**Background**

Car body shops and the line builders that equip them need a robot arm that carries spot-welding guns and grippers deep into a car body. We want to offer them a floor-mounted six-axis industrial robot arm. It will work in cells among other robots, in three shifts. The buyer supplies the tools. Our existing controller stands in its own cabinet.

**Goals**

- Carry 185 kg at 3,060 mm reach, measured to the wrist centre. The load's centre of gravity may lie 200 mm in front of the flange and 200 mm off its axis.
- Speeds of at least 75°/s on the three main axes, 100°/s on forearm roll and wrist tilt, and 170°/s at the flange.
- Travel of at least ±160° at the base, ±110° of wrist tilt, and ±300° on both rolls.
- Repeatability of ±0.5 mm.
- Hold its pose and remember its position through a power cut.
- Bring compressed air, 24 V and fieldbus to the tool.
- Let any motor or gear unit be changed with the base still bolted down.
- Factory cost of at most €25,000.

**Constraints**

- 2,000 arms a year.
- At most 1,700 kg, complete with lifting provisions, supply lines and tool coupling.
- Moved by crane, or by fork truck with tines of 140 × 60 mm.
- Floor plate: eight M20 at (±263, ±200) and (±200, ±263) mm from the main axis.
- Tool face: ISO 9409-1-125-6-M10.
- Cabinet: 400 V servo amplifiers, at most 20 A continuous per axis, and 90 V for brakes.
- 0 to 45 °C, weld spatter and dust. Wrist to IP67, the rest to IP54.
- ISO 10218-1. End stops on the three main axes must halt the loaded arm from full speed.
- We machine, cut gears, grind, work sheet metal, weld, paint and assemble. Foundries, forges, moulders, spring makers, heat treaters and electronics firms supply us.

## Design

**What 185 kg does at three metres**

The load weighs 185 × 9.81 = 1,815 N. With the flange 235 mm in front of the wrist centre, the load's own centre lies at most √(435² + 200²) = 479 mm from it. With the arm stretched out that is 3,060 − 312 + 479 = 3,227 mm from the shoulder axis J2, which alone is 5.9 kN m. The links and supply lines add an estimated 6.8 kN m, so J2 must hold about 12.7 kN m.

The elbow J3 sees a lever of 2,184 mm, so 4.0 kN m from the load and an estimated 6.2 kN m in all. At the wrist the 479 mm give 870 N m on J4 and J5, and the wrist's own front and the tool coupling add an estimated 80 N m. J6 sees 1,815 × 0.2 = 363 N m.

**Link lengths**

The shoulder stands 312 mm in front of the main axis and 670 mm above the floor. The lower arm is 1,075 mm long. The forearm runs 225 mm above the elbow and 1,690 mm to the wrist centre. With J2 76° forward, the reach is 312 + 1,075 sin 76° + √(1,690² + 225²) = 3,060 mm.

**Who carries the shoulder moment**

A 30 N m motor through 265:1 at 85% efficiency holds 6.77 kN m and draws 18 A. Holding 12.7 kN m with the motor alone would take about 34 A, and the cabinet gives 20. A counterweight 600 mm behind the shoulder would need about 1,000 kg for the missing 5.9 kN m, which breaks the mass limit.

A spring balancer does it instead. Three nested compression springs in a can behind the shoulder give 80 N/mm together, and 19 kN with the lower arm upright. The rod is pinned 200 mm from J2. At 76° forward it has drawn out 184 mm, so it pulls 19 + 14.7 = 34 kN on a lever of 199 mm, or 6.8 kN m. That leaves J2 about 5.9 kN m.

Upright, the balancer has no lever. From there to 50° forward the drive holds an estimated 6.2 to 6.6 kN m, which is close to its rating.

The balancer also lets J1, J2 and J3 share one motor type. J4 to J6 share a smaller one of 12 N m and 9 A. Two motor types in place of three serve the cost aim.

**Wrist motors at the elbow**

Three 12 kg motors at the wrist would add 36 × 9.81 × 1.69 = 600 N m at J3, which has only about 350 N m to spare. They would also sit in the spatter. So they stand at the elbow and drive three concentric shafts. The outer shaft turns J4 at the forearm's tip. The two inner ones reach J5 and J6 through bevel gears, and no motor wire crosses the wrist.

Each shaft is made in two lengths, because our lathe can't take the whole. A spigot lines them up, a laser weld joins them, and they are ground as one.

**Joint by joint**

One arcminute of play at 3,060 mm is 0.9 mm, so ordinary planetary gearboxes lose. All six joints get bought two-stage cycloidal reducers, with angular contact bearings that also carry the next link.

| Axis | Needed, N m | Held at stall, N m | Peak, N m | Speed |
|---|---|---|---|---|
| J1 | acceleration only | 4,540 | 7,840 | 95°/s |
| J2 | about 6,600 | 6,770 | 17,500 | 85°/s |
| J3 | about 6,200 | 6,550 | 12,250 | 88°/s |
| J4 | about 950 | 1,330 | 2,940 | 120°/s |
| J5 | about 950 | 1,560 | 3,060 | 120°/s |
| J6 | 363 | 1,030 | 1,960 | 190°/s |

J1 swings an estimated 4,000 kg m². Its peak torque gives 2 rad/s², so 75°/s takes about 0.7 s. J2 and J3 run their motors fastest, at close to 3,770 of the allowed 4,000 rpm.

**Iron below, aluminium in front**

At 2,000 a year, sand casting with cores suits the large hollow links, and pattern cost spreads well. It asks for draft, even walls, and pads that stand proud for machining. The base is plain cast iron, because weight low down does no harm and the material is cheap. Turret, lower arm, elbow and wrist are ductile iron.

The forearm is aluminium A356 in T6. Its tube, 156 mm outside and 130 inside, weighs 16 kg a metre; iron would weigh 42. The price is fatigue: its root bears an estimated 104 MPa either way with all axes at their peaks, which the alloy bears only for a limited number of cycles. In three shifts that could end in a broken forearm and a dropped load, so the root must be thickened outward, with its flange screws moved out to make room, until this stress lies below the alloy's fatigue strength. It sits close to J3, where more weight costs little. How far the screws move has to be worked out with the elbow's face, as their washers already reach to 2 mm from its edge.

Pins, shafts and the tool flange are turned from 42CrMo4. Our spur gears are hobbed in 16MnCr5, case-hardened and ground; the bevel gears are bought. Brackets and the service box are laser-cut and bent, which needs no press tools. The six encoder caps per arm make 12,000 a year, enough for an injection mould.

**Cables through the main axis**

J1's reducer is hollow. A pipe with a 105 mm bore takes the motor harness and the tool's lines up the middle. Both are tied with J1 at zero. The motor harness then twists 180° over 0.69 m, or 260°/m. Its power lines are loose single cores in sleeves, and its encoder cables are 3.7 mm thin. If only the upright stretch gives, the twist is 450°/m, close to the 490 that they bear, so this needs an endurance test.

Air, 24 V and fieldbus run in a 66 mm conduit outside the arm. A housing above the forearm stores a loop of it. A return spring lets the conduit out by 280 mm and draws it back with 85 to 205 N.

Every motor has a spring-applied brake. Four D cells in the connector box keep the encoders' turn counts. They change from outside, with the 400 V room shut.

**Lifting**

Two tubes of 200 × 100 × 8 mm on the turret take the tines, with 164 × 84 mm clear beside the screw heads. S355 is chosen because a 2 g jolt puts an estimated 270 MPa beside the screws. Four M20 eye bolts in the base are meant for the crane.

**Building it, and taking J1 apart on the floor**

The pipe and floor sheet go into the base first, then the J1 reducer from above. The turret follows, then the lower arm, elbow and forearm. The wrist is built on a bench and slides onto the shafts' splines. The motor harness is laid, and then the balancer is closed in a press and pinned on. The tool's lines, fork pockets, grease and zeroing come last.

Screws from below would hold J1 captive on its foundation. So the turret stands on 24 M12 studs, whose nuts a ring spanner reaches over the base's rim. With the turret lifted off, the reducer unbolts from above.

**Check against the brief**

- **Load and reach:** 3,060 mm met. Carrying 185 kg in three shifts is missed until the forearm's root is thickened. The reducers' life at that duty isn't shown either, and has to be worked out from each axis's mean torque and speed. Holding 185 kg is to be tested: the sums leave only a few per cent at J2 and J3, and the arm's own masses are estimates.
- **Speeds:** geared for 85°/s or more on the main axes, 120°/s on J4 and J5, and 190°/s on J6. Lifting the full load at 75°/s takes 6,600 × 1.31 / 0.85 = 10 kW at J2, which its 4.5 kW motor can give only for seconds, and J3 needs nearly as much; to be tested.
- **Travel:** base ±180°, met. Both rolls turn ±360°, to be tested with the conduit wrapped round the wrist. Wrist tilt is ±125° but missed in one corner: beyond 105° toward the conduit guide, the tool changer reaches that guide. We set the controller to bar this, and also J2 over 40° back with J3 over 90° up. To give the wrist its 110° everywhere, the guide must move back along the forearm, and the conduit's slack must be worked out anew.
- **Repeatability:** to be tested.
- **Power cut:** the batteries keep the position. The brakes must hold the pose, which takes up to 6,600 / 265 = 25 N m at J2's motor; their holding torque is still to be fixed with the supplier and tested.
- **Supplies to the tool:** met. The conduit's lines twist up to an estimated 275°/m and are bought in the 360°/m class. Near the end of J4 the conduit wraps over the J5 reducer's rim; check the first arm for chafing.
- **Service on the floor:** met. The stud ring frees J1's gear unit, and all other gear units and the motors are screwed on above the base.
- **Cost:** not costed; the parts list must be priced against the €25,000 before release. The balancer, the two shared motor types and the plain iron base serve it.
- **Mass:** the budget was 1,380 kg and the pieces add up to about 1,500 kg, 200 below the limit of 1,700. Met.
- **Fork truck:** met, with 164 × 84 mm for the tines.
- **Crane:** missed so far; slings that run straight from the eye bolts to one hook touch the balancer, and a clear way for them with a spreader is still to be found. The eye bolts must move up to the turret, which already carries the whole arm on the tines; places that keep the slings clear have to be worked out and tried.
- **Floor plate, tool face, cabinet:** met, with eight holes at the given places, six M10 on a 125 mm circle, and 18 A at most of the 20.
- **Temperature, IP67 and IP54:** to be tested. IP54 is missed until the tunnel gets a sealed cable entry, as J1's pipe is open at the top and lets dust and water through the base into the connector box.
- **End stops:** missed. J1's swinging dog and the rubber buffers on J2 and J3 catch a slow overrun. They can't absorb a loaded runaway of an estimated 5.5 kJ at J1, over 2 kJ at J2 and over 1 kJ at J3, so ISO 10218-1 is not yet met. All three axes need energy-absorbing stops, sized for the whole moving mass and the drive's push, and tested on the loaded arm. Their stroke must leave J1 its ±160° and J2 its 76° forward, and J2 must come to rest before about 84°, where the first balancer spring is pressed solid.

Three weak spots remain. The larger balancer springs see about 800 MPa at the buffer, so we order them peened and preset; their maker must still confirm the life at a working swing of 320 MPa. The wrist's floating bearing is near its static rating with all axes at their peaks; its margin and life must be calculated, and a larger one drawn if they fall short. Neither it nor the forearm's root has room for a heavier load.

**Not yet in the model that follows**

- End stops on J1, J2 and J3
- Forearm root
- Crane eyes
- Conduit guide at the wrist
- Sealed cable entry in the base's tunnel

All five hold up its release: the first three for safety, the fourth for the wrist's travel, the last for IP54.

design.py (build123d, millimetres) builds the pieces and their assembly, and ends with product, the parts list, where each made piece names the folder of its shop programs. Its other words: bodies: what moves as one, the first standing still; joins: how the copies of a body hold; joints: a tree, each at 0 in the pose drawn; stops: copies that meet at the end of a range; loops: pins that close a linkage; couples: gears, screws, belts and cables; followers: pushed along until they touch; springs: their two ends; order: each copy with the way it comes from, and how far; show: about six seconds of the product at work; stands: false if it is held, hung or bolted down; mounted: what a wall, door or bench holds; pushed: stays until it is moved on; yearly: how many are made in a year; spec: the ratings, loads, sizes and flows of such a product; drives: what moves each axis; tools: tool points with their payload; harnesses: wires and cables with their ends, holds and runs, cut to length. Part 1 of 6:

FILE: design.py
"""Six-axis body-shop robot, long arm: 185 kg at 3,060 mm, with spring balancer, fork pockets and dress pack."""

import math
from functools import cache
from typing import NamedTuple

from build123d import *


FRONT, BACK, LEFT, RIGHT, UP, DOWN = (Vector(v) for v in ((1, 0, 0), (-1, 0, 0), (0, 1, 0), (0, -1, 0), (0, 0, 1), (0, 0, -1)))
ORIGIN = Vector(0, 0, 0)

# ---------------------------------------------------------------- standard sizes and kinds of feature

PITCH = {3: 0.5, 4: 0.7, 5: 0.8, 6: 1, 8: 1.25, 10: 1.5, 12: 1.75, 16: 2, 20: 2.5}
CLEAR = {3: 3.4, 4: 4.5, 5: 5.5, 6: 6.6, 8: 9, 10: 11, 12: 13.5, 16: 17.5, 20: 24}
HEAD = {3: (5.5, 2.5), 4: (7, 3), 5: (8.5, 4), 6: (10, 5), 8: (13, 6), 10: (16, 8), 12: (18, 10), 16: (24, 14), 20: (30, 17)}  # ISO 4762: head, key
KEY = {20: (6, 6, 3.5), 22: (6, 6, 3.5), 32: (10, 8, 5), 35: (8, 5, 3), 50: (10, 6, 3.5)}  # DIN 6885, by shaft: width, height, depth in the shaft
CIRCLIPS = {35: (33, 1.6, 1.5, 3.9), 50: (47, 2.15, 2, 5.1)}  # DIN 471, by shaft: diameter and width of the groove, thickness and width of the ring
BEARINGS = {"6004": (20, 42, 12), "6804": (20, 32, 7), "6007": (35, 62, 14), "6010": (50, 80, 16), "61806": (30, 42, 7), "61810": (50, 65, 7), "61912": (60, 85, 13),
            "61828": (140, 175, 18), "ET2520": (20, 25, 4)}
NEEDLE_BEARING = (35, 42, 20)
SEALS = {"Forearm": (50, 72, 8), "J4 bore": (35, 52, 7), "J5 shaft": (35, 42, 4), "J6 shaft": (20, 26, 4)}  # shaft, outside, width
SEALED_BEARINGS = ("6007", "ET2520")  # greased for life; the others run in a bath, which passes through them
WASHERS = {6: (6.4, 18, 1.6, "ISO 7093"), 10: (10.5, 28, 4, "DIN 6340"), 12: (13, 30, 6, "DIN 7349"), 16: (17, 30, 4, "EN 14399-6")}  # bore, outside, thickness
LOCK_NUTS = {5: (8, 4.7, 6.2), 8: (13, 6.8, 9.2)}  # ISO 7040: flats, height of the hexagon, whole height
CLINCH_HOLE, LIMITER_D = 6.4, 9  # for a self-clinching nut M5; the steel sleeve that takes a screw's preload off plastic
DRAFT = 1.5
PRESS, SLIP, LEAD = 0.03, 0.04, 0.8  # interference of a press fit, play of a pilot, lead-in chamfer of a seat
BEARING_FIT, SEAT_FIT, WIDE_FIT = 0.01, 0.005, 0.1  # interference of a k5 journal and of a K6 seat, which leave a C3 bearing free; play of a large spigot
ZERO_PIN, ZERO_PLATE, ZERO_SCREWS = 6, (40, 16, 3), 30  # an axis is at zero when a gauge pin goes through the holes on both sides of its joint


class Holes(NamedTuple):
    """Like holes, drilled into the face that looks along normal."""
    normal: Vector
    points: list
    d: float
    depth: float
    kind: str = "clear"  # clear, tap, ream or spot (a flat-bottomed counterbore)
    through: bool = False
    pitch: float = 0


class Bore(NamedTuple):
    """A round seat with a flat floor, cut from a cored hole."""
    normal: Vector
    at: tuple
    d: float
    depth: float
    cored: float = 0
    lead: float = LEAD


class Land(NamedTuple):
    """A machined face: a ring (outer and inner diameter), or a square pad (length and width). It may carry a spigot (diameter, height).
    reach: the side that the tool comes from, where something stands over the face."""
    normal: Vector
    at: tuple
    outer: float
    inner: float = 0
    square: bool = False
    spigot: tuple = ()
    reach: tuple = ()


class Turned(NamedTuple):
    """Steps (diameter, length) of a turned piece, from z = 0 upward. nose: drop and length of a taper at the top, which leads into a seal."""
    outside: tuple
    inside: tuple = ()
    lead: float = 0.5
    nose: tuple = ()


class Shaft(NamedTuple):
    """One length of a drive shaft: where it starts, its steps, its keys (middle, length), and the spline (teeth, length) or spigot (diameter, length) at its front end."""
    size: int
    start: float
    steps: Turned
    keys: tuple
    spline: tuple = ()
    spigot: tuple = ()
    holes: tuple = ()


class Gear(NamedTuple):
    module: float
    teeth: int
    start: float
    end: float
    blank: Turned
    shaft: int = 0  # the shaft that it is keyed to


class Folded(NamedTuple):
    """A sheet piece: its middle line in x and z, its width along y, and holes (leg, along the leg from its first corner, y, diameter)."""
    line: tuple
    width: float
    thickness: float
    holes: tuple


class Reducer(NamedTuple):
    """A two-stage cycloidal reducer. z = 0 is the mounting face of its case; the output looks along +z."""
    flange: float
    spigot: float
    output: float
    rear: float
    thick: float
    nose: float
    length: float
    case_bolts: tuple  # count, thread, circle
    output_bolts: tuple
    dowel_circle: float
    bore: float
    face_seal: int  # bore of the O-ring in the output face; it lies between the grease and every hole that leads outside
    seat: float = 28  # depth of the bore that the case sits in
    case_thread: float = 0  # depth of the threads for its bolts, if not 1.75 diameters
    case_tapped: bool = False
    through_bolted: bool = False
    outlet: float = 0  # radius at which old grease leaves the output face, opposite the dowel; it comes from behind the front bearing


class Motor(NamedTuple):
    """An AC servo motor with brake. z = 0 is its flange face; the shaft points to -z."""
    flats: float
    corners: float
    flange: tuple
    bolts: tuple  # thread, x, y
    pilot: float
    length: float
    cover: float
    shaft: int
    shaft_length: float
    centre_screw: int


def facing(normal, at=ORIGIN):
    return Plane(at, x_dir=LEFT - normal * normal.Y if abs(normal.X) > 0.01 else FRONT, z_dir=normal)


def ring(normal, at, circle, count, start=None, step=None):
    """Points on a bolt circle; half a step off the first axis unless start says otherwise. With a step, they stand in two like groups, half a turn apart."""
    first = 180 / count if start is None else start
    angles = [180 * (k % 2) + step * (k // 2) if step else 360 * k / count for k in range(count)]
    return [facing(normal, at).from_local_coords(polar(circle / 2, first + angle)) for angle in angles]


def polar(radius, angle):
    return radius * math.cos(math.radians(angle)), radius * math.sin(math.radians(angle))


def length_of(piece):
    return sum(length for _, length in piece.outside)


def shaft_end(shaft):
    return round(shaft.start + length_of(shaft.steps))


def four(normal, at, u, v):
    return [facing(normal, at).from_local_coords((a * u, b * v)) for a, b in ((1, 1), (-1, 1), (-1, -1), (1, -1))]


def tapped(normal, points, size, depth, through=False, pitch=0):
    return Holes(normal, [Vector(p) for p in points], size, depth, "tap", through, pitch or PITCH[size])


def drilled(normal, points, d, depth, through=True):
    return Holes(normal, [Vector(p) for p in points], d, depth, "clear", through)


def reamed(normal, points, d, depth, through=False):
    return Holes(normal, [Vector(p) for p in points], d, depth, "ream", through)


def spotted(normal, points, d, depth):
    return Holes(normal, [Vector(p) for p in points], d, depth, "spot")


def bolt_ring(normal, at, bolts):
    """bolts: count, thread, circle, the angle of the first if it isn't half a step, and the step within a group."""
    return ring(normal, at, bolts[2], bolts[0], *bolts[3:])


def case_seat(reducer, normal, at, cored):
    """Face, spigot bore and threads for the case of a reducer."""
    size = reducer.case_bolts[1]
    return [Land(normal, at, reducer.flange + 2, cored), Bore(normal, at, reducer.spigot + WIDE_FIT, reducer.seat, cored),
            tapped(normal, bolt_ring(normal, at, reducer.case_bolts), size, reducer.case_thread or 1.75 * size)]


def output_seat(reducer, normal, at, pilot, rim, cored):
    """Pilot bore and dowel hole for the carrier of a reducer, whose face lies at at."""
    mouth = Vector(at) + normal * pilot
    return [Land(normal, mouth, rim, cored), Bore(normal, mouth, reducer.output + WIDE_FIT, pilot, cored),
            reamed(normal, ring(normal, at, reducer.dowel_circle, 1, 0), DOWEL, DOWEL_DEPTH)]


def motor_seat(motor, normal, at, cored, turned=False, through=False):
    size, u, v = motor.bolts
    return [Bore(normal, at, motor.pilot + SLIP, MOTOR_PILOT + 2, cored),
            tapped(normal, four(normal, at, *((v, u) if turned else (u, v))), size, through or 1.5 * size + 1, bool(through))]


def grease_port(normal, at, depth, sunk=0, through=True):
    return [spotted(normal, [Vector(at) + normal * sunk], 18, 1 + sunk), drilled(normal, [at], 6, depth, through), tapped(normal, [Vector(at) - normal], 10, 9, pitch=1)]


def tie_holes(ties):
    return [tapped(normal, [at], 5, 8) for normal, at, *_ in ties]


def zero_screws(normal, at, turn):
    return tapped(normal, ring(normal, at, ZERO_SCREWS, 2, turn), 4, 8)


# ---------------------------------------------------------------- axes and pose

SHOULDER_X, SHOULDER_Z, LOWER_ARM, ELBOW_RISE, FOREARM, FLANGE_X = 312, 670, 1075, 225, 1690, 235
J1_POSE, J2_POSE, J3_POSE, J4_POSE, J5_POSE = -20, -31, -46, 75, 95  # J2 forward from upright; J3 up from square to the lower arm
J2_BACK, J2_FORWARD = -60, 76
J3_DOWN, J3_UP = -60, 150  # against the lower arm; with the travel of J2 this is 346 degrees against the horizon
J5_SWING = 125
PAYLOAD = 185

# ---------------------------------------------------------------- bought drives

SPIGOT, MOTOR_PILOT, SHAFT_SHOULDER, DOWEL, DOWEL_DEPTH, THROUGH_GRIP = 16, 5, 6, 8, 9, 56
DOWEL_FIT = 0.01  # dowels are ground to m6 and driven into H7 holes
DOWEL_LENGTH = 16  # half of it stands in each piece
# Beside a spigot or a round dowel the second pin has a diamond head, ground to f7. Its lands bear only across the line between the two,
# whose distance may then stray by 0.07 in a cover and by 0.2 in a reducer.
DIAMOND_LAND, DIAMOND_WAIST = 1.5, 5.5
J1_REDUCER = Reducer(480, 420, 340, 25, 35, 86, 100, (24, 12, 452), (18, 16, 290, 0), 240, 142, 320, through_bolted=True)
J2_REDUCER = Reducer(395, 350, 290, 58, 32, 85, 100, (24, 12, 373), (18, 16, 240), 180, 46, 200, outlet=55)
J3_REDUCER = Reducer(334, 288, 240, 49, 32, 65, 80, (24, 12, 311), (16, 16, 196), 140, 46, 160, outlet=40)
J4_REDUCER = Reducer(240, 196, 160, 18, 23, 52, 60, (16, 8, 220), (10, 10, 126), 126, 52, 145, seat=21, case_thread=25, through_bolted=True, outlet=54)
J5_REDUCER = Reducer(224, 186, 160, 18, 20, 46, 56, (16, 8, 205), (10, 10, 126, 40, 25), 126, 32, 145, seat=17, case_tapped=True, through_bolted=True)  # no bolt comes near the wrist's nose
J6_REDUCER = Reducer(189, 154, 124, 18, 18, 44, 52, (16, 8, 172), (12, 8, 100), 68, 32, 45, seat=20)
MAIN_MOTOR = Motor(174, 174, (174, 210, 20), (12, 70, 88), 114.3, 200, 18, 32, 64, 12)
WRIST_MOTOR = Motor(130, 124, (130, 130, 14), (8, 51, 51), 110, 208, 10, 22, 42, 8)
POWER_SOCKET, ENCODER_SOCKET = (24, 48), (62, 14)  # out from the flat and back from the cover; out from the axis and up from the cover
CAP_FLATS, CAP_HEIGHT, CAP_WALL, CAP_SCREW = 84, 32, 2.5, 36
CAP_GASKET, CAP_FOOT = 1.5, (8, 1)  # foam, which the cap squeezes by a third until it stands on its four feet
TIE_MOUNT, TIE_FLOOR, TIE_SLOT = (22, 16, 9), 3.5, 7  # length along the lead, width, height; what lies under the head of its screw; the tie from that screw
LEAD_BOSS, LEAD_BOSS_BACK, LEAD_WRAP = (14, 13), 47, 10  # inside the two flats beside a motor's socket, for the tie mount of its encoder lead, which is wrapped in rubber there
BOARD_D, BOARD_THICK, BOARD_SCREW, BOARD_POST = 60, 1.6, 24, 6
MAGNET, MAGNET_GAP = (8, 3), 2.2  # under the board; the angle sensor hangs 1.1 into this gap
COVER_SINK = 4  # the heads of the four screws of a motor's cover lie flush

# ---------------------------------------------------------------- gears

BACKLASH, SPLINE_MODULE, SPLINE_PLAY, HOB_ROOM = 0.12, 1, 0.03, 11
CENTRE_GEAR = Gear(3, 125, 0, 25, Turned(((381, 25),), ((148 + SLIP, 25),)))
CENTRE_GEAR_BOLTS, CENTRE_GEAR_WINDOWS = (8, 8, 172), (6, 62, 268)
CENTRE_GEAR_CUTS = [Bore(UP, (0, 0, 25), 148 + SLIP, 25, 144), drilled(UP, bolt_ring(UP, (0, 0, 25), CENTRE_GEAR_BOLTS), CLEAR[8], 25),
                    spotted(UP, bolt_ring(UP, (0, 0, 25), CENTRE_GEAR_BOLTS), 15, 10)]
SUN_SLEEVE = Turned(((140 + 2 * BEARING_FIT, 43), (148, 3), (190, 12), (148, 30), (140 + 2 * BEARING_FIT, 18)), ((120, 106),))
SUN_HOLES = [tapped(UP, bolt_ring(UP, (0, 0, 58), CENTRE_GEAR_BOLTS), 8, 12, through=True)]
J1_PINION = Gear(3, 25, 139, 168, Turned(((58, 139), (81, 29)), ((32 + SLIP / 2, 60), (42, 108))), 32)
J4_PINION = Gear(2, 22, 77, 99, Turned(((38, 77), (48, 22)), ((22 + SLIP / 2, 38), (28, 61))), 22)
J5_PINION = Gear(2, 44, 52, 74, Turned(((44, 52), (92, 22)), ((22 + SLIP / 2, 38), (32, 36))), 22)
J6_PINION = Gear(2, 32, 19, 38, Turned(((44, 19), (68, 19)), ((22 + SLIP / 2, 38),)), 22)
J4_WHEEL = Gear(2, 78, 0, 20, Turned(((160, 20), (84, 22), (58, 5)), ((62 - SEAT_FIT, 14), (58, 2), (50 - PRESS, 31))), 50)
J5_WHEEL = Gear(2, 56, 11, 31, Turned(((58, 11), (116, 20), (44, 5)), ((42 - SEAT_FIT, 12), (35 - PRESS, 24))), 35)
J6_WHEEL = Gear(2, 40, 0, 19, Turned(((84, 19), (29, 4)), ((20 - PRESS, 23),)), 20)
WRIST_GEAR = Gear(2, 60, 0, 16, Turned(((124, 16), (29, 4)), ((20 - PRESS, 20),)), 20)
MITRE_MODULE, SMALL_MITRE, LARGE_MITRE = 3, (18, 11), (28, 13)  # teeth, face width
J5_SPLINE, J6_SPLINE = (32, 22), (17, 26)
MITRE_JOURNAL, MITRE_BEARINGS = 15 + BEARING_FIT / 2, (36, 53)
SMALL_MITRE_HUB = ([(17, 36), (MITRE_JOURNAL, 36), (MITRE_JOURNAL, 50)], [(20, 0, 50)])  # hub outline, bores, and the spline (teeth, length, start) if it isn't keyed
SLIDING_MITRE_HUB = ([(17, 36), (MITRE_JOURNAL, 36), (MITRE_JOURNAL, 60)], [(20.2, 50, 60)], (*J6_SPLINE, 24))
MITRE_PINION_HUB = ([(27, 47), (25 + BEARING_FIT / 2, 47), (25 + BEARING_FIT / 2, 90)], [(42 + SLIP / 2, 0, 60), (36, 0, 62), (35.2, 84, 90)], (*J5_SPLINE, 62))
MITRE_WHEEL_HUB = ([(22, 56)], [(20, 0, 56)])
INPUT_KEY = 10
J5_INPUT = Turned(((20 + BEARING_FIT, 40), (26, 1), (30, 45), (26, 1), (20 + BEARING_FIT, 12.5)))
J6_INPUT = Turned(((20 + BEARING_FIT, 28), (29.5, 34), (23.5, 2), (20 + BEARING_FIT, 7)))
SHIM = (42, 30, 1)  # picked in steps of 0.05 at assembly, for 0.05 to 0.1 of end float on each cross shaft
# A hardened washer lies on the step in each pinion and hands it the centre screw's preload: 67 kN (M12) and 29 kN (M8), at 510 and 250 MPa in the washer.
# The pinion's face then stays shut on the shaft's shoulder up to 560 N m (J1, whose teeth put 225 on it at peak) and 170 N m (J4: 113).
MAIN_WASHER, WRIST_WASHER = Turned(((41.5, 12),), ((CLEAR[12], 12),)), Turned(((27.6, 12),), ((CLEAR[8], 12),), 0.3)

# ---------------------------------------------------------------- base (its own frame: x forward)

J1_OUTPUT_Z = 170
J1_CASE_Z = J1_OUTPUT_Z + J1_REDUCER.length
BASE_HALF, BASE_FOOT, BASE_TOP, BASE_DECK, BASE_REAR = 305, 36, 200, 136, -335
BASE_DOME = [(0, 20), (282, 20), (272, 150, 60), (246, BASE_TOP, 14), (218, BASE_TOP), (216, 176), (0, 176)]
DECK_RING = 125  # underside of the ring in which the bolt holes of the J1 carrier end blind
BASE_ROOM = [(0, -1), (264, -1), (256, BASE_DECK + 4, 50), (172, BASE_DECK + 4, 8), (162, DECK_RING, 6), (128, DECK_RING, 6), (118, BASE_DECK + 4, 8), (86, BASE_DECK + 4), (84, BASE_DECK), (0, BASE_DECK)]
# J1 is served on its foundation. The turret stands on studs, whose nuts a ring spanner reaches over the base's rim; with the turret lifted off, the reducer is unbolted from above.
TURRET_STUD, TURRET_NUT = (12, 15, 50), (12, 18, 10.8)  # DIN 939: thread, end in the casting, length; ISO 4032: thread, flats, height
BASE_RIB = [(240, 20), (340, 20), (334, 70, 20), (286, 176, 20), (240, 184)]
NECK_HALF, NECK_WALL = 158, 18
BOX_HALF, BOX_LOW, BOX_DEPTH, BOX_WALL = 245, 10, 105, 7
ANCHORS = [(a * u, b * v, BASE_FOOT) for u, v in ((263, 200), (200, 263)) for a in (1, -1) for b in (1, -1)]  # two M20 at each corner
BASE_EYES = four(UP, (0, 0, BASE_FOOT), 266, 266)
BOX_MIDDLE = (BOX_LOW + BASE_TOP) / 2
BOX_SCREWS = (226, 76)
HARNESS_CLAMP, CONDUIT_CLAMP = (86, 30, 30, 33), (116, 36, 43, 49)  # length, width, height of the bore, screws from the middle
CLAMP_SCREWS, SADDLE_SCREWS = ((-clamp[3], clamp[3]) for clamp in (HARNESS_CLAMP, CONDUIT_CLAMP))
CLAMP_BORES, CLAMP_PLATE = {"Trunk": 19, "Large": 27, "Arm": 14.5, "Small": 12}, 3  # each bore is 1 to 2 under its bundle
# The harness is clamped to a bracket in the connector box, so that the box comes off wired, on the slack that lies in the base
TRUNK_AT, TRUNK_BOLTS, TRUNK_SEAT = (-12, 88, -46), [(30, s) for s in (-28, 28)], (56, 0, -3)
TRUNK_BRACKET = Folded(((3, 40), (3, 0), (74, 0)), 92, 6, tuple((0, 40 - u, s, CLEAR[8]) for u, s in TRUNK_BOLTS))
TRUNK_BRACKET_HOLES = [tapped(DOWN, [Vector(TRUNK_SEAT) + LEFT * s for s in CLAMP_SCREWS], 6, 6, through=True)]
# The J1 stop: the turret's lug takes the dog's post along until the dog's head lies against a slanted wall of its channel, 2 degrees past 180.
DOG_PIVOT, DOG_Z, DOG_ARM, DOG_SWING = -288, 167, 76, 48
DOG_EYE_R, DOG_FLAT, DOG_HEAD_R, DOG_THICK, DOG_POST_R, DOG_HEIGHT = 31, 28.5, 34, 36, 21, 79
DOG_JOURNAL, DOG_SHANK, DOG_PRESS = 40, (36, 40), 0.05
CHANNEL_HALF, CHANNEL_Z = 94, DOG_Z - 2
CHANNEL_APEX = DOG_PIVOT + DOG_HEAD_R / math.sin(math.radians(DOG_SWING))
CHANNEL_KNEE = CHANNEL_APEX - CHANNEL_HALF / math.tan(math.radians(DOG_SWING))
DOG_CHANNEL = [(CHANNEL_APEX, 0, 24), (CHANNEL_KNEE, CHANNEL_HALF, 10), (BASE_REAR - 5, CHANNEL_HALF), (BASE_REAR - 5, -CHANNEL_HALF), (CHANNEL_KNEE, -CHANNEL_HALF, 10)]
SERVICE_PAD_Y, SERVICE_BOLTS = -325, [(x, z) for x in (-75, 75) for z in (50, 140)]
SERVICE_PORT = (-30, 70, 60)  # x, z, diameter
PIPE = Turned(((160, 8), (115 - WIDE_FIT, 14), (110.4, 4), (115 - WIDE_FIT, 242)), ((105, 268),), 1, (2.75, 8))
PIPE_BOLTS, PIPE_SEAL_TRACK = (4, 6, 140), (224, 252)
PIPE_HOLES = [drilled(DOWN, bolt_ring(DOWN, ORIGIN, PIPE_BOLTS), CLEAR[6], 8)]
PIPE_GUARD, PIPE_BUSH = 13, (124, 6, 14)  # depth; collar, its thickness, and the neck
J1_DRAIN, J1_DRAIN_R = Vector(0, 258, 156), 72  # the grease leaves under the reducer
J1_ZERO_WAY, J1_ZERO_R, J1_ZERO_TOP = Vector(*polar(1, -110)), 261, 268
BASE_ZERO = (J1_ZERO_WAY, J1_ZERO_WAY * 274 + UP * 230, 0)
BASE_TAPS = [(BASE_REAR + 13, -BOX_HALF, z) for z in (48, 92)]
BASE_FLOOR, FLOOR_BOLTS = (562, 3, 9), (6, 5, 546, 30)  # diameter, thickness, depth of its recess: the slack of the harness lies on it
# The stretch that J1 twists begins at these ties and hangs clear of the floor. A hand reaches them through the tunnel, with the connector box drawn off
FLOOR_TIES = {name: (UP, (*polar(150 + TIE_SLOT, angle), BASE_FLOOR[2]), -Vector(*polar(1, angle)), d) for name, angle, d in (("foot", 80, 24), ("service foot", -96, 20))}  # normal, place, way of the bundle, its diameter
BASE_SOLE = Land(DOWN, (-15, 0, 0), 660, 624, square=True)
BASE_CUTS = [
    Land(DOWN, (0, 0, BASE_DECK), 170, 104),
    Bore(DOWN, ORIGIN, BASE_FLOOR[0] + 2, BASE_FLOOR[2], 524), tapped(DOWN, bolt_ring(DOWN, UP * BASE_FLOOR[2], FLOOR_BOLTS), 5, 12),
    tapped(UP, bolt_ring(UP, (0, 0, J1_OUTPUT_Z), J1_REDUCER.output_bolts), 16, 28),
    tapped(DOWN, bolt_ring(DOWN, (0, 0, BASE_DECK), PIPE_BOLTS), 6, 12),
    Bore(DOWN, (0, 0, BASE_DECK), 115 + SLIP, 3, 107, lead=2),
    drilled(DOWN, [(x, y, 0) for x, y, _ in ANCHORS], CLEAR[20], BASE_FOOT),
    *output_seat(J1_REDUCER, UP, (0, 0, J1_OUTPUT_Z), 6, 380, 107)[1:], Bore(UP, (0, 0, J1_OUTPUT_Z), 115 + SLIP, J1_OUTPUT_Z - BASE_DECK + 1, 107),
    spotted(UP, [UP * 10 + p for p in ANCHORS + BASE_EYES], 42, 12), tapped(UP, [p + DOWN * 2 for p in BASE_EYES], 20, BASE_FOOT - 2, through=True),
    Land(UP, (DOG_PIVOT, 0, DOG_Z), 58, 28), Bore(UP, (DOG_PIVOT, 0, DOG_Z), DOG_SHANK[0], DOG_SHANK[1] + 2, 28),
    Land(BACK, (BASE_REAR, 0, BASE_TOP / 2), 2 * BOX_HALF + 4, BASE_TOP + 10, square=True),
    tapped(BACK, four(BACK, (BASE_REAR, 0, BOX_MIDDLE), *BOX_SCREWS), 8, 16), reamed(UP, [J1_ZERO_WAY * J1_ZERO_R + UP * J1_ZERO_TOP], ZERO_PIN, 12), zero_screws(*BASE_ZERO),
    spotted(LEFT, [J1_DRAIN + LEFT * 16], 26, 16), drilled(LEFT, [J1_DRAIN], 14.5, J1_DRAIN.Y - J1_DRAIN_R - 5), tapped(LEFT, [J1_DRAIN], 16, 13, pitch=1.5),
    spotted(UP, [(0, J1_DRAIN_R, J1_OUTPUT_Z)], 18, J1_OUTPUT_Z - J1_DRAIN.Z + 8),
    tapped(RIGHT, [(x, SERVICE_PAD_Y, z) for x, z in SERVICE_BOLTS] + BASE_TAPS, 8, 16)]

# The connector box: x = 0 is its rim, z = 0 its middle.
BOX_SOCKETS, SOCKET_SCREWS, SOCKET_WINDOW = [(-BOX_DEPTH, y, 0) for y in (185, 115)], (16, 51.5), (36, 86)  # Han 16 B bulkhead: holes 32 x 103, and cut-out
CODING_PINS = {"motor": ((13.5, 39), (13.5, -39)), "encoder": ((-13.5, 39), (13.5, 39))}  # neither hood goes onto the other's socket, either way round
BATTERY_AT, BATTERY_SCREWS, BATTERY_WINDOW = (-BOX_DEPTH, 0, 0), (50, 46), (84, 84)
# The battery case is closed behind and stays on the box by four screws of its own, so changing the cells leaves the 400 V room shut. The lid has two.
BATTERY_FLANGE, BATTERY_LID, BATTERY_SINK, CELL_LENGTH = 8, 6, 4.5, 61.5
BATTERY_LID_HOLES = [tapped(UP, [(x, 0, BATTERY_FLANGE) for x in (-48, 48)], 4, BATTERY_FLANGE, through=True)]
BOX_EARTH, BOX_BLANK, CELL_STEP = (-50, -BOX_HALF, -42), (-56, -BOX_HALF, 33), 19
BOX_PANEL = [Land(BACK, (-BOX_DEPTH, y, 0), length, 190, square=True) for y, length in ((-92, 306), (150, 190))]  # in two parts, with the clamps moved between them
BOX_CUTS = [
    Land(FRONT, ORIGIN, 2 * BOX_HALF + 4, 200, square=True), drilled(FRONT, four(FRONT, ORIGIN, *BOX_SCREWS), CLEAR[8], 24),
    tapped(FRONT, [Vector(TRUNK_AT) + (0, s, -u) for u, s in TRUNK_BOLTS], 8, 16),
    *BOX_PANEL, spotted(BACK, four(BACK, (-BOX_DEPTH, 0, 0), *BOX_SCREWS), 16, BOX_DEPTH - 22),
    tapped(BACK, [p for at in BOX_SOCKETS for p in four(BACK, at, *SOCKET_SCREWS)] + four(BACK, BATTERY_AT, *BATTERY_SCREWS), 4, BOX_WALL + 1, through=True),
    spotted(RIGHT, [BOX_EARTH], 24, 1), tapped(RIGHT, [Vector(BOX_EARTH) + LEFT], 8, 18, through=True),
    spotted(RIGHT, [BOX_BLANK], 14, 1.5), tapped(RIGHT, [Vector(BOX_BLANK) + LEFT * 1.5], 6, BOX_WALL, through=True)]

DOG_HEAD = [(0, 0), (DOG_HEAD_R - 1, 0), (DOG_HEAD_R, DOG_THICK), (DOG_POST_R + 0.5, DOG_THICK + 5, 6), (DOG_POST_R - 0.5, DOG_HEIGHT, 4), (0, DOG_HEIGHT)]
DOG_CUTS = [Land(DOWN, (-DOG_ARM / 2, 0, 0), 160, 84, square=True), Land(UP, (0, 0, DOG_THICK), 58, 32), Bore(UP, (0, 0, DOG_THICK), DOG_JOURNAL + WIDE_FIT, DOG_THICK, 32),
            Land(FRONT, (DOG_FLAT, 0, DOG_THICK / 2), 44, 56, square=True)]
DOG_PIN = Turned(((56, 6), (DOG_JOURNAL, DOG_THICK + 0.3), (DOG_SHANK[0] + DOG_PRESS, DOG_SHANK[1])))
DOG_PIN_HOLES = [tapped(DOWN, [ORIGIN], 12, 18)]  # for a puller

# ---------------------------------------------------------------- turret (the product's frame)

TURRET_R, TURRET_TOP, J1_MOTOR_Z = 335, 380, 480
J1_MOTOR_Y = -CENTRE_GEAR.module * (CENTRE_GEAR.teeth + J1_PINION.teeth) / 2
CENTRE_GEAR_Z, SUN_BEARING_Z, PIPE_SEAL_Z = 308, 338, 360
J2_CASE_Y, RECESS_Y, J2_MOTOR_Y, UPRIGHT_Y = -50, -136, -148, -165
TRUNNION_X, CAN_Y, CHEEK_IN, CHEEK_OUT = -305, 110, 172, 224
TURRET_DISC = [(0, J1_CASE_Z), (241, J1_CASE_Z), (243, 276), (312, 276, 6), (316, 250), (TURRET_R, 250, 4), (TURRET_R - 1, 300, 10), (244, 304, 14),
               (228, 358, 22), (112, 358, 10), (104, TURRET_TOP, 8), (0, TURRET_TOP)]
GEAR_ROOM = [(0, 260), (206, 260), (206, 298), (198, 302), (198, 342, 6), (104, 342), (102, SUN_BEARING_Z), (80, SUN_BEARING_Z), (80, 358), (60, 358), (60, 390), (0, 390)]
SHOULDER_DISC = [(0, 0), (198.5, 0), (200, -4), (215, -4, 4), (214, -62, 40), (176, -104, 20), (0, -104)]
SHOULDER_ROOM = [(0, 5), (171, 5), (171, -24), (177, -30), (177, -63, 6), (53, -63), (53, -100), (0, -100)]
SHOULDER_WALL = [(0, -30), (193, -30), (193, -80, 22), (0, -80)]  # 16 of iron round that room, which the pocket in the cheek and the room in the leg leave standing
MOTOR_RECESS, RECESS_RIM = (146, 171), 15
TURRET_LEG = [(156, 296), (156, 660), (450, 620), (392, 460, 60), (356, 370, 40), (300, 296)]
TURRET_BUTTRESS = [(190, 296), (215, 440, 20), (372, 452, 14), (345, 360, 40), (305, 296)]
LEG_WINDOW = (212, 437, 66)
LEG_ROOM = [(182, 376, 14), (175, 534, 8), (240, 472, 30), (376, 476, 12), (332, 384, 30), (292, 322, 8), (212, 322, 8), (206, 360, 14)]
BUTTRESS_ROOM = [(228, 324, 10), (236, 420, 10), (340, 428, 10), (322, 372, 30), (288, 324, 8)]
HORN_ROOM = [(392, 406, 10), (382, 446, 10), (462, 494, 10), (510, 452, 10)]
CHEEK_HEEL = [(-148, 420, 90), (-206, 340)]  # the cheek's rear post stands on the wall of the gear room, and not on its thin roof
RIGHT_CHEEK = [(250, 856), (111, 842, 150), (30, 790, 120), (-93, 788), (-285, 790, 14), (-378, 690, 50), (-280, 557, 20), (-142, 555, 20), *CHEEK_HEEL, (250, 340)]
CHEEK_RIM = [(250, 855), (111, 841, 150), (30, 789, 120), (-93, 787), (-93, 748), (40, 748, 80), (112, 700, 80), (140, 600, 150), (140, 340), (250, 340)]
CHEEK_PANEL = [(-93, 786), (-164, 786, 6), (-268, 560, 6), (-93, 558)]
CHEEK_PAD, CHEEK_POCKET = [(-284, 788, 14), (-194, 788, 8), (-194, 742, 14), (-284, 742, 14)], [(74, 810, 14), (186, 824, 12), (138, 726, 12)]
CABLE_WINDOW = [(-85, 396, 24), (122, 396, 24), (105, 590, 40), (-85, 560, 24)]
LEFT_CHEEK = [(-375, 745, 68), (-250, 745, 50), (-175, 520, 80), (100, 360, 30), (100, 290), (-150, 290), (-375, 500, 80)]
LEFT_GUSSET = [(300, 290), (300, 520), (250, 420, 90), (110, 345, 40), (90, 290)]
FORK_PAD_X, FORK_PAD_Y, FORK_PAD_Z, FORK_BOLT = 145, 355, 326, 24
FORK_BOLTS = [a * FORK_PAD_X + b * FORK_BOLT for a in (-1, 1) for b in (-1, 1)]
BUFFER, STOP_SPARE = (50, 15), 2  # rubber buffer, and the degrees between the end of travel and its face
J2_STOP_R, J2_LUG = 284, (5, 52)
J2_STOPS = (J2_BACK + J2_LUG[0] - STOP_SPARE, J2_FORWARD + J2_LUG[1] + STOP_SPARE)
J1_LUG, J1_LUG_Z = (348, 0, 60, 46, 6), (220, 296)
TURRET_CLAMPS = [(0, 180, 490), (142, -212, 392)]
CONDUIT_FOOT, CHEEK_CLAMP, CHEEK_CLAMP_TURN = (-212, -205, 312), (-270, 346, 530), 25
TURRET_TIES = {"leg": (RIGHT, (196, UPRIGHT_Y + 7, 488), FRONT, 12), "deck front": (UP, (120, -330, FORK_PAD_Z + 28), BACK, 12),
               "deck rear": (UP, (-120, -330, FORK_PAD_Z + 28), BACK, 12), "motor pad": (BACK, (-90, J1_MOTOR_Y, J1_MOTOR_Z - 10), UP, 12)}
GUARD, GUARD_AT = (144, 138, 3), Vector(-230, CAN_Y - CHEEK_IN, 530)  # under the right cheek: it keeps the dress pack's lines from the balancer
GUARD_SCREWS, GUARD_EARTH = [(-22, 52), (50, 52)], (-22, 13)  # the second: an earth screw for a welding gun's lead
GUSSET_TAB, GUSSET_TAP = (140, 366, 36, 64, 6), (-190, 186, 352)
TRUNNION_BOLTS = (6, 6, 72)
POST_PAD = (-110, 572, 44, 96, 8)
CHEEK_TAPS = [(-262, -116, 765), (-214, -116, 765), (-146, -118, 760), (-22, -128, 770), (-110, -126, 596), (-110, -126, 548)]
J1_GREASE, J2_GREASE = [(-150, y, 358) for y in (-20, 60)], (RIGHT, (SHOULDER_X + 114, RECESS_Y, SHOULDER_Z - 50))
J2_ZERO_R, J2_ZERO_ANGLE, J2_ZERO_TAB = 256, 11, (-66, -28)
J2_ZERO_Z, J2_ZERO_X = polar(J2_ZERO_R, J2_ZERO_ANGLE)
TURRET_ZEROS = [(J1_ZERO_WAY, J1_ZERO_WAY * (TURRET_R + 2) + UP * 266, 180), (RIGHT, Vector(SHOULDER_X + J2_ZERO_X, J2_ZERO_TAB[0], SHOULDER_Z + J2_ZERO_Z), -J2_ZERO_ANGLE)]


def stop_face(angle, side, y, radius=J2_STOP_R, centre=(SHOULDER_X, SHOULDER_Z)):
    """Where a buffer sits whose face lies on the ray at angle (from up toward the front), and the way that it looks."""
    (z, x), (nz, nx) = polar(radius, angle), polar(1, angle + 90 * side)
    normal = Vector(nx, 0, nz)
    return normal, Vector(centre[0] + x, y, centre[1] + z) - normal * BUFFER[1]


HORN_BACKS = ([(84, 726), (135, 740)], [(402, 388), (350, 392), (350, 455)])
J2_BUFFERS = [stop_face(J2_STOPS[0], 1, 10), stop_face(J2_STOPS[1], -1, 10)]
TRUNNIONS = [(way, Vector(TRUNNION_X, CAN_Y, SHOULDER_Z) + way * CHEEK_OUT) for way in (RIGHT, LEFT)]
J2_SEAT = case_seat(J2_REDUCER, LEFT, (SHOULDER_X, J2_CASE_Y, SHOULDER_Z), 342)
TURRET_CUTS = [
    *case_seat(J1_REDUCER, DOWN, (0, 0, J1_CASE_Z), 412), Bore(DOWN, (0, 0, SUN_BEARING_Z), 175 + SLIP / 2, 19, 160), Bore(DOWN, (0, 0, 358), 140, 14, 120),
    Land(UP, (0, J1_MOTOR_Y, J1_MOTOR_Z), 184, 200, square=True), *motor_seat(MAIN_MOTOR, UP, (0, J1_MOTOR_Y, J1_MOTOR_Z), 92, through=20),
    *J2_SEAT,
    Land(RIGHT, (SHOULDER_X, J2_MOTOR_Y, SHOULDER_Z), 178, 214, square=True), *motor_seat(MAIN_MOTOR, RIGHT, (SHOULDER_X, J2_MOTOR_Y, SHOULDER_Z), 106),
    *(cut for way, at in TRUNNIONS for cut in (Land(way, at, 98, 42), Bore(way, at, 50 + SLIP / 2, CHEEK_OUT - CHEEK_IN + 1, 42), tapped(way, bolt_ring(way, at, TRUNNION_BOLTS), 6, 14))),
    *(Land(way, way * FORK_PAD_Y + (x, 0, FORK_PAD_Z), 104, 68, square=True) for way in (LEFT, RIGHT) for x in (-FORK_PAD_X, FORK_PAD_X)),
    *(tapped(way, [way * FORK_PAD_Y + (x, 0, FORK_PAD_Z) for x in FORK_BOLTS], 16, 28) for way in (LEFT, RIGHT)),
    *(tapped(RIGHT, [at], 12, 18) for at in CHEEK_TAPS), tapped(BACK, [GUSSET_TAP], 12, 18), *tie_holes(TURRET_TIES.values()),
    tapped(LEFT, [GUARD_AT + (x, 0, z) for x, z in GUARD_SCREWS], 6, 12),
    *(tapped(normal, [at], 10, 18) for normal, at in J2_BUFFERS),
    *(tapped(UP, [Vector(at) + FRONT * s for s in CLAMP_SCREWS], 6, 14) for at in TURRET_CLAMPS),
    tapped(UP, [Vector(CONDUIT_FOOT) + LEFT * s for s in (-25, 25)], 8, 16),
    tapped(LEFT, ring(LEFT, CHEEK_CLAMP, 2 * CONDUIT_CLAMP[3], 2, 90 - CHEEK_CLAMP_TURN), 8, 16),
    *(zero_screws(*mark) for mark in TURRET_ZEROS), reamed(DOWN, [J1_ZERO_WAY * J1_ZERO_R + UP * 276], ZERO_PIN, 28, through=True),
    reamed(RIGHT, [TURRET_ZEROS[1][1]], ZERO_PIN, J2_ZERO_TAB[1] - J2_ZERO_TAB[0], through=True),
    *(cut for at in J1_GREASE for cut in grease_port(UP, at, 18)), *grease_port(*J2_GREASE, 25)]

# Fork pockets, and the transport brace that is strapped to the right one.
# With 7.6 kN on each tine the bolted wall bears 95 MPa, and 190 in a jolt of 2 g (270 at the screws), of the 355 that the tube yields at.
FORK, FORK_WALL, FORK_Z, FORK_SLOT = (660, 200, 100), 8, 340, (86, 32)
FORK_HOLES = [drilled(LEFT, [(x, FORK[1] / 2, FORK_PAD_Z - FORK_Z) for x in FORK_BOLTS], CLEAR[16], FORK_WALL)]
FORK_HANGING_HOLES = [drilled(RIGHT, [(297, -FORK[1] / 2, z) for z in (-27, 27)], 6, FORK_WALL)]
BRACE_FOOT, BRACE_TUBE = (480, 110, 8), (40, 3, 500)
BRACE_GUSSET, BRACE_RIB = ([(0, 0), (width, 0), (width, 8), (8, 62), (0, 62)] for width in (62, 32))
BRACE_HEAD = [(-105, 0, 10), (-105, -85, 10), (265, -85, 10), (265, -25, 10), (175, 0), (140, 40, 12), (105, 0)]
BRACE_HOLES = [(-62, -42, 36), (140, 12, 14), (235, -55, 18)]
STRAP_X, STRAP = 211, (22, 1.5)

# ---------------------------------------------------------------- lower arm (z from J2 to J3)

J2_OUTPUT_Y = J2_CASE_Y + J2_REDUCER.length
J3_CASE_Y = 165
J3_OUTPUT_Y = J3_CASE_Y + J3_REDUCER.length
CRANK, ARM_WALL, HUB_WEB, ARM_PARTING = 200, 14, 30, -18
ARM_ROWS = [(-20, -140, 152, 74, 228), (100, -116, 178, 68, 233), (220, -74, 198, 64, 242), (350, -46, 212, 74, 260), (490, -40, 214, 108, 282), (630, -41, 213, 152, 299),
            (770, -50, 209, 194, 308), (890, -76, 199, 214, 310), (1000, -118, 182, 218, 308), (1100, -140, 166, 219, 306)]  # z, rear, front, right, left
ARM_ROOM, HUB_DRUM, HEAD_DRUM = ARM_ROWS[1:-1], 356, 326
ARM_HUB = [(0, 42), (156, 42), (156, 138, 10), (182, 152, 10), (180, 246, 16), (0, 246)]
HUB_RECESS = [(0, 82), (138, 82, 3), (140, 150), (151, 170), (153, 330), (0, 330)]
ARM_HEAD = [(150, 212), (171, 212, 4), (169, 314, 16), (0, 314), (0, 237), (148, 237)]
HEAD_RECESS = [(0, 277), (118, 277, 3), (138, 316), (138, 330), (0, 330)]
ARM_EAR, EAR_Y = [(-140, -75), (-243, -44, 42), (-243, 44, 42), (-110, 105)], ((50, 86), (134, 172))
EAR_BOSS = (56, 3)  # on the inner face of each ear, for the collars of the eye's bushes
ARM_LUG_R, ARM_LUG_Y, ARM_POCKET = (240, 332), -16, (16, 35)
ARM_GATE = (ARM_PARTING + 15, 196, -185)  # the pad where the casting is fed
ARM_SLOTS = [(85, z, 76, 150) for z in (450, 660)]  # cable ways in the left wall
ARM_CLAMPS = [(85, 264, 290), (85, 318, 810)]
ARM_POSTS = [(10, 345, 540), (10, 365, 870)]
J3_STOP_R, J3_LUG, J3_STOP_Y = 222, 12, 176
J3_BUFFERS = [stop_face(180 + side * (J3_LUG + 4), side, J3_STOP_Y, J3_STOP_R, (0, LOWER_ARM)) for side in (1, -1)]
ROD_PIN_BOLTS = (4, 6, 58)
J3_ZERO_R, J3_BLOCK_Y = 206, J3_STOP_Y - 27
ARM_ZEROS = [(RIGHT, Vector(J2_ZERO_X, ARM_LUG_Y, J2_ZERO_Z), -J2_ZERO_ANGLE), (RIGHT, Vector(0, J3_BLOCK_Y, LOWER_ARM - J3_ZERO_R), 180)]
ARM_LUG_TAPS, ARM_HEAD_TAPS = [(x, ARM_LUG_Y, z) for z, x in (polar(314, a) for a in (20, 30))], [(63, 200, 804), (120, 203, 817), (178, 210, 850)]
ARM_DIMPLE, ARM_DIMPLE_Y = [(38, 808, 8), (132, 832, 6), (44, 870, 6)], 213

# New grease goes in on the motor's side of J2 and J3, and pushes the old through the reducer and out by a plug in the arm
ARM_DRAINS = [(LEFT, (-reducer.outlet, recess[0][1], z)) for reducer, recess, z in ((J2_REDUCER, HUB_RECESS, 0), (J3_REDUCER, HEAD_RECESS, LOWER_ARM))]
ARM_CUTS = [
    *output_seat(J2_REDUCER, RIGHT, (0, J2_OUTPUT_Y, 0), 8, 314, 150), *output_seat(J3_REDUCER, RIGHT, (0, J3_OUTPUT_Y, LOWER_ARM), 8, 270, 110)[1:],
    *(cut for reducer, y, z in ((J2_REDUCER, J2_OUTPUT_Y, 0), (J3_REDUCER, J3_OUTPUT_Y, LOWER_ARM)) for cut in (
        drilled(RIGHT, bolt_ring(RIGHT, (0, y, z), reducer.output_bolts), CLEAR[16], HUB_WEB + 2),
        spotted(LEFT, bolt_ring(LEFT, (0, y + HUB_WEB + 2, z), reducer.output_bolts), 28, 2))),
    *(Bore(way, (-CRANK, y, 0), 40 + SLIP / 2, 39, 32) for way, y in ((RIGHT, EAR_Y[0][0]), (LEFT, EAR_Y[1][1]))),
    Land(LEFT, (-CRANK, EAR_Y[1][1], 0), 78, 32), *(Land(way, (-CRANK, y, 0), EAR_BOSS[0] + 1, 32, reach=tuple(BACK)) for way, y in ((LEFT, EAR_Y[0][1]), (RIGHT, EAR_Y[1][0]))),
    *(cut for mark in ARM_ZEROS for cut in (zero_screws(*mark), reamed(RIGHT, [mark[1]], ZERO_PIN, 12))),
    tapped(RIGHT, ARM_LUG_TAPS, 6, 12), *(tapped(RIGHT, [at], 6, 19, through=True) for at in ARM_HEAD_TAPS),
    tapped(LEFT, bolt_ring(LEFT, (-CRANK, EAR_Y[1][1], 0), ROD_PIN_BOLTS), 6, 14),
    *(tapped(LEFT, [Vector(at) + FRONT * s for s in CLAMP_SCREWS], 6, 12) for at in ARM_CLAMPS),
    *(tapped(LEFT, [Vector(at) + FRONT * s for s in SADDLE_SCREWS], 8, 16) for at in ARM_POSTS),
    *(tapped(normal, [at], 10, 18) for normal, at in J3_BUFFERS), *(cut for port in ARM_DRAINS for cut in grease_port(*port, HUB_WEB - 2))]

# ---------------------------------------------------------------- balancer (x from the trunnions toward the rod eye)

CAN_R, CAN_REAR, CAN_FRONT, CAN_BOSS = 141, -330, 225, 166
CAN_OUTSIDE = [(0, CAN_REAR), (84, CAN_REAR), (86, CAN_REAR + 3), (CAN_R, CAN_REAR + 6, 30), (CAN_R, 180, 10), (149, 192, 4), (149, CAN_FRONT), (0, CAN_FRONT)]
CAN_ROOM = [(0, CAN_REAR - 9), (45, CAN_REAR - 9), (45, CAN_REAR + 18), (129, CAN_REAR + 18, 8), (129, 170), (122, 190), (122, CAN_FRONT + 9), (0, CAN_FRONT + 9)]
CAN_BOLTS, COVER_BOLTS, CAN_DRAIN = (12, 10, 274), (2, 6, 124, 0), -70
CAN_PLUG = (BACK, (CAN_REAR + 4, 0, 102))
JACK_BOLTS = (2, 12, 124)  # under the cover: the fitting tool's two bolts hold the disc against the preload while the pins go in or out
CAN_CUTS = [
    Land(FRONT, (CAN_FRONT, 0, 0), 300, 244), Bore(FRONT, (CAN_FRONT, 0, 0), 250 + SLIP, 8, 244), tapped(FRONT, bolt_ring(FRONT, (CAN_FRONT, 0, 0), CAN_BOLTS), 10, 21),
    Land(BACK, (CAN_REAR, 0, 0), 170, 90), *(tapped(BACK, bolt_ring(BACK, (CAN_REAR, 0, 0), bolts), bolts[1], 18, through=True) for bolts in (COVER_BOLTS, JACK_BOLTS)),
    *(cut for way in (LEFT, RIGHT) for cut in (Land(way, way * CAN_BOSS, 90, 36), Bore(way, way * CAN_BOSS, 44, 42, 36))), *grease_port(*CAN_PLUG, 14, 1)]
CAN_COVER = (164, 5)
SPRING_STEP = 8
SPRING_PILOTS = tuple((d, SPRING_STEP) for d in (187, 141, 105))
FRONT_PLATE = Turned(((298, 22), (250 - WIDE_FIT, 6), *SPRING_PILOTS), ((60, 52),), LEAD)
ROD_WIPER, BUSH_COLLAR = (50, 58, 7), (76, 26)
ROD_BUSH = Turned((BUSH_COLLAR, (60 + 3 * PRESS, 52), (59, 72)), (ROD_WIPER[1:], (54, 14), (50.18, 129)))  # wiper, grease chamber, and a guide that has 0.06 of play once pressed in
ROD_BUSH_HOLES = [tapped(LEFT, [(0, BUSH_COLLAR[0] / 2, 14)], 10, 12, through=True, pitch=1)]
NUT_RECESS = (80, 20)
SPRING_DISC = Turned(((238, 22), *SPRING_PILOTS), (NUT_RECESS, (36.1, 26)), 1)  # off the robot it lies on the can's rear wall
ROD = Turned(((36, 32), (33, 4), (36, 24), (50, 576), (33, 4), (36, 42)), lead=1.1)  # M36 x 2 at both ends
EYE_SHANK, EYE_R, EYE_WIDTH, DISC_FROM_EYE = 100, 39, 42, 700
EYE_CUTS = [*(Land(way, way * (EYE_WIDTH / 2), 80, 36) for way in (LEFT, RIGHT)), Bore(LEFT, LEFT * (EYE_WIDTH / 2), 44, EYE_WIDTH + 1, 36),
            Land(BACK, BACK * EYE_SHANK, 64), tapped(BACK, [BACK * EYE_SHANK], 36, 49, pitch=2)]
# Three nested springs, 80 N/mm: 19 kN with the lower arm upright, 3.0 kN m at 30 degrees, 34 kN and 6.8 kN m at J2's forward end.
# There the wire bears at most 770 MPa, with a swing of 320; on the buffer they are 20 to 36 short of solid.
OUTER_SPRING, MIDDLE_SPRING, INNER_SPRING = (25, 240, 9, 755), (19, 182, 12, 750), (14, 136, 16.5, 635)  # wire, outer diameter, active coils, free length
SPRINGS = ("Outer spring", "Middle spring", "Inner spring")
TRUNNION_PIN = Turned(((90, 10), (50 - SLIP / 2, CHEEK_OUT - CAN_BOSS - 2.2), (40 - SLIP, 28)), lead=1)
ROD_PIN = Turned(((74, 8), (40 - SLIP, 122)), lead=1)
FRONT_PLATE_HOLES = [drilled(DOWN, bolt_ring(DOWN, ORIGIN, CAN_BOLTS), CLEAR[10], 22)]
TRUNNION_PIN_HOLES = [drilled(DOWN, bolt_ring(DOWN, ORIGIN, TRUNNION_BOLTS), CLEAR[6], 10), spotted(DOWN, bolt_ring(DOWN, ORIGIN, TRUNNION_BOLTS), 11, 5),
                      drilled(DOWN, [ORIGIN], 8, length_of(TRUNNION_PIN) - 12, through=False), tapped(DOWN, [ORIGIN], 10, 9, pitch=1)]
TRUNNION_GREASE_WAY = [drilled(LEFT, [(0, 20, length_of(TRUNNION_PIN) - 16)], 4, 20, through=False)]  # from the nipple's bore to the middle of the bush
ROD_PIN_MIDDLE = 8 + EAR_Y[1][1] - CAN_Y
ROD_PIN_HOLES = [drilled(DOWN, bolt_ring(DOWN, ORIGIN, ROD_PIN_BOLTS), CLEAR[6], 8), drilled(DOWN, [ORIGIN], 8, ROD_PIN_MIDDLE + 4, through=False), tapped(DOWN, [ORIGIN], 10, 9, pitch=1)]
ROD_PIN_GREASE_WAY = [drilled(LEFT, [(0, 20, ROD_PIN_MIDDLE)], 4, 20, through=False)]  # it opens between the eye's two bushes
ROD_PIN_AT = Vector(SHOULDER_X - polar(CRANK, J2_POSE)[0], CAN_Y, SHOULDER_Z + polar(CRANK, J2_POSE)[1])
ROD_LINE = ROD_PIN_AT - Vector(TRUNNION_X, CAN_Y, SHOULDER_Z)
SPRING_SEAT = CAN_FRONT - 6
SPRING_FITTED = SPRING_SEAT + DISC_FROM_EYE - ROD_LINE.length

# ---------------------------------------------------------------- elbow and forearm (x along the forearm, origin on J3)

CASE_REAR, CASE_FRONT, CASE_HALF, CASE_TOP, J3_MOTOR_Y = 156, 295, 138, 366, 20
UPPER_MOTORS, LOWER_MOTOR = 47, 245  # degrees round the forearm's axis, from the left; there the motors' threads pass by the seat of the tail bearing


def round_forearm(pinion, wheel, angle):
    y, z = polar(pinion.module * (pinion.teeth + wheel.teeth) / 2, angle)
    return Vector(CASE_REAR, y, ELBOW_RISE + z)


J4_MOTOR_AT = round_forearm(J4_PINION, J4_WHEEL, UPPER_MOTORS)
J5_MOTOR_AT = round_forearm(J5_PINION, J5_WHEEL, 180 - UPPER_MOTORS)
J6_MOTOR_AT = round_forearm(J6_PINION, J6_WHEEL, LOWER_MOTOR)
ELBOW_BARREL = [(0, 161), (178, 161, 3), (176, 108, 26), (120, 92, 20), (0, 92)]
ELBOW_ROOM = [(0, 170), (140, 170), (140, 141), (146, 135), (146, 111, 6), (53, 111), (53, 10), (0, 10)]
GEAR_CASE = [(-CASE_HALF, CASE_TOP, 16), (CASE_HALF, CASE_TOP, 16), (CASE_HALF, 88), (-CASE_HALF, 88)]
GEAR_CASE_FRONT = [(-CASE_HALF + 2, 360, 62), (CASE_HALF - 2, 360, 62), (CASE_HALF - 2, 88), (-CASE_HALF + 2, 88)]
GEAR_CASE_ROOM = [(-122, 349, 48), (122, 349, 48), (122, 215, 40), (55, 112, 40), (-92, 112, 40), (-122, 215, 40)]
CRADLE_SIDE = [(-40, -168), (125, -166, 60), (272, -100, 16), (276, 100), (160, 100), (120, 20), (-40, 20)]
CRADLE_PLAN = [(-40, 140), (-40, 96), (CASE_REAR + 4, -CASE_HALF), (280, -CASE_HALF), (280, 140)]
CRADLE_ROOM = [(-60, -118), (CASE_REAR + 4, -118, 40), (CASE_REAR + 4, 120), (-60, 120)]
CRADLE_POCKET = [(-120, -200), (-120, 86, 14), (112, 86, 40), (112, -200)]
# The forearm's moment goes from the gear case into the J3 barrel through the cradle's left wall, and through a web that carries this wall on upward, behind the motors
ELBOW_WEB, ELBOW_WEB_Y = [(0, 140), (163, 172, 60), (163, 236), (180, 236), (180, 20), (0, 20)], (100, CASE_HALF)
ELBOW_LUG_R, ELBOW_LUG = (172, 248), 16
J3_STOPS = (180 + J3_DOWN - J3_LUG - 4 - STOP_SPARE, J3_UP - 180 + J3_LUG + 4 + STOP_SPARE)
ELBOW_TAPS = [(x, -CASE_HALF, z) for x in (199, 257) for z in (60, -51)]
ELBOW_CLIP_TAPS, ELBOW_SPOT = [(171, -CASE_HALF, z) for z in (334, 118, 23, -23, -98)], (216, -CASE_HALF + 2, 142)
ELBOW_ZERO, ELBOW_TAB = (RIGHT, Vector(0, 116, -J3_ZERO_R), 180), 14
ELBOW_ZERO_HOLES = [zero_screws(*ELBOW_ZERO), reamed(RIGHT, [ELBOW_ZERO[1]], ZERO_PIN, ELBOW_TAB, through=True)]
ELBOW_GREASE = [(x, -CASE_HALF + 2, z) for x, z in ((212, 281), (222, 236))]
J3_GREASE = (BACK, BACK * 178 + LEFT * 144)
CARRIER_Z, CARRIER_BOSSES = 378, [(215, y) for y in (-50, 50)]
ELBOW_CLAMP = (CASE_REAR + 4, 182, 208)
ELBOW_TIES = {name: (BACK, (CASE_REAR + 4, y, z), along, d) for name, y, z, along, d in (
    ("middle", 75, 120, DOWN, 17), ("cradle", -15, -40, DOWN, 12), ("cross", -25, 30, RIGHT, 13), ("lower", -120, 100, UP, 13), ("side", -120, 205, UP, 10))}
FOREARM_BOLTS, FOREARM_PILOT, FOREARM_FLANGE = (12, 12, 216, 0), 180, 22
FOREARM_AXIS = Vector(CASE_FRONT, 0, ELBOW_RISE)
GEAR_CASE_WALLS = (178, 266)
TAIL_BEARING, END_FLOAT = Vector(GEAR_CASE_WALLS[0], 0, ELBOW_RISE), 0.3  # the three wheels and their bearings lie shut in between this seat and the forearm
ELBOW_CUTS = [
    *case_seat(J3_REDUCER, LEFT, (0, J3_CASE_Y, 0), 280),
    Land(RIGHT, (0, J3_MOTOR_Y, 0), 218, 166, square=True), *motor_seat(MAIN_MOTOR, RIGHT, (0, J3_MOTOR_Y, 0), 106, turned=True),
    Land(BACK, (CASE_REAR, 0, 298), 274, 134, square=True), Land(BACK, (CASE_REAR, J6_MOTOR_AT.Y, 174), 134, 154, square=True),
    *(cut for at in (J4_MOTOR_AT, J5_MOTOR_AT, J6_MOTOR_AT) for cut in motor_seat(WRIST_MOTOR, BACK, at, 100)),
    Land(FRONT, FOREARM_AXIS, 254, 170), Bore(FRONT, FOREARM_AXIS, FOREARM_PILOT + SLIP, 10, 170), tapped(FRONT, bolt_ring(FRONT, FOREARM_AXIS, FOREARM_BOLTS), 12, 19),
    Bore(FRONT, TAIL_BEARING, 32 + SLIP / 2, 7 + END_FLOAT), spotted(FRONT, [TAIL_BEARING + BACK * 7], 27, 2),
    tapped(RIGHT, ELBOW_TAPS, 12, 18, through=True), tapped(FRONT, [Vector(ELBOW_CLAMP) + (19, 0, s) for s in CLAMP_SCREWS], 6, 19, through=True),
    tapped(UP, [(x, y, CARRIER_Z) for x, y in CARRIER_BOSSES], 10, 17), *ELBOW_ZERO_HOLES,
    spotted(RIGHT, ELBOW_TAPS, 24, 1), tapped(RIGHT, ELBOW_CLIP_TAPS, 8, 12), spotted(RIGHT, [ELBOW_SPOT], 24, 1), tapped(RIGHT, [Vector(ELBOW_SPOT) + LEFT], 6, 10),
    *(cut for at in ELBOW_GREASE for cut in grease_port(RIGHT, at, 20)), *grease_port(*J3_GREASE, 40), *tie_holes(ELBOW_TIES.values())]

# The forearm's own origin lies on its axis, above J3.
J4_CASE_X, J4_ROOM_X, TUBE_R = 1375, 1354, 78
FOREARM_OUTSIDE = [(0, CASE_FRONT), (124, CASE_FRONT), (124, 317, 3), (89, 317, 3), (88, 420, 200), (TUBE_R, 620, 400), (TUBE_R, 1228, 10), (84, 1240, 5), (84, 1248, 5),
                   (TUBE_R, 1258, 10), (TUBE_R, 1286, 30), (112, 1330, 20), (123, 1338, 5), (123, 1371), (121, 1372), (121, J4_CASE_X), (0, J4_CASE_X)]
FOREARM_ROOM = [(0, 280), (32, 280), (32, 318), (69, 326, 10), (69, 420), (65, 620), (65, 1316, 8), (32, 1318), (32, J4_ROOM_X), (94, J4_ROOM_X), (94, 1380), (0, 1380)]
FOREARM_BEARINGS, FRONT_FLOAT = (287, 1335), 3  # the front one and the J4 input gear float this far each way; lengths stray by 0.8, and heat adds 0.5
FOREARM_SEALS = (306, FOREARM_BEARINGS[1] - FRONT_FLOAT - 10)  # they keep the grease of the gear case and of the J4 reducer out of the tube
# J4 to J6 are at zero when the four pins of a gauge bar go into the tops of forearm, wrist body, tilt housing and tool flange
FOREARM_ZERO = [reamed(UP, [(1358, 0, 123)], ZERO_PIN, 9)]
CARRIER_PADS, BUS_PADS, PAD_R, TUBE_LUG = (560, 640), (434, 586), 96, 1130
J4_GREASE_X = 1310
J4_GREASE = (RIGHT, RIGHT * 90 + FRONT * J4_GREASE_X)
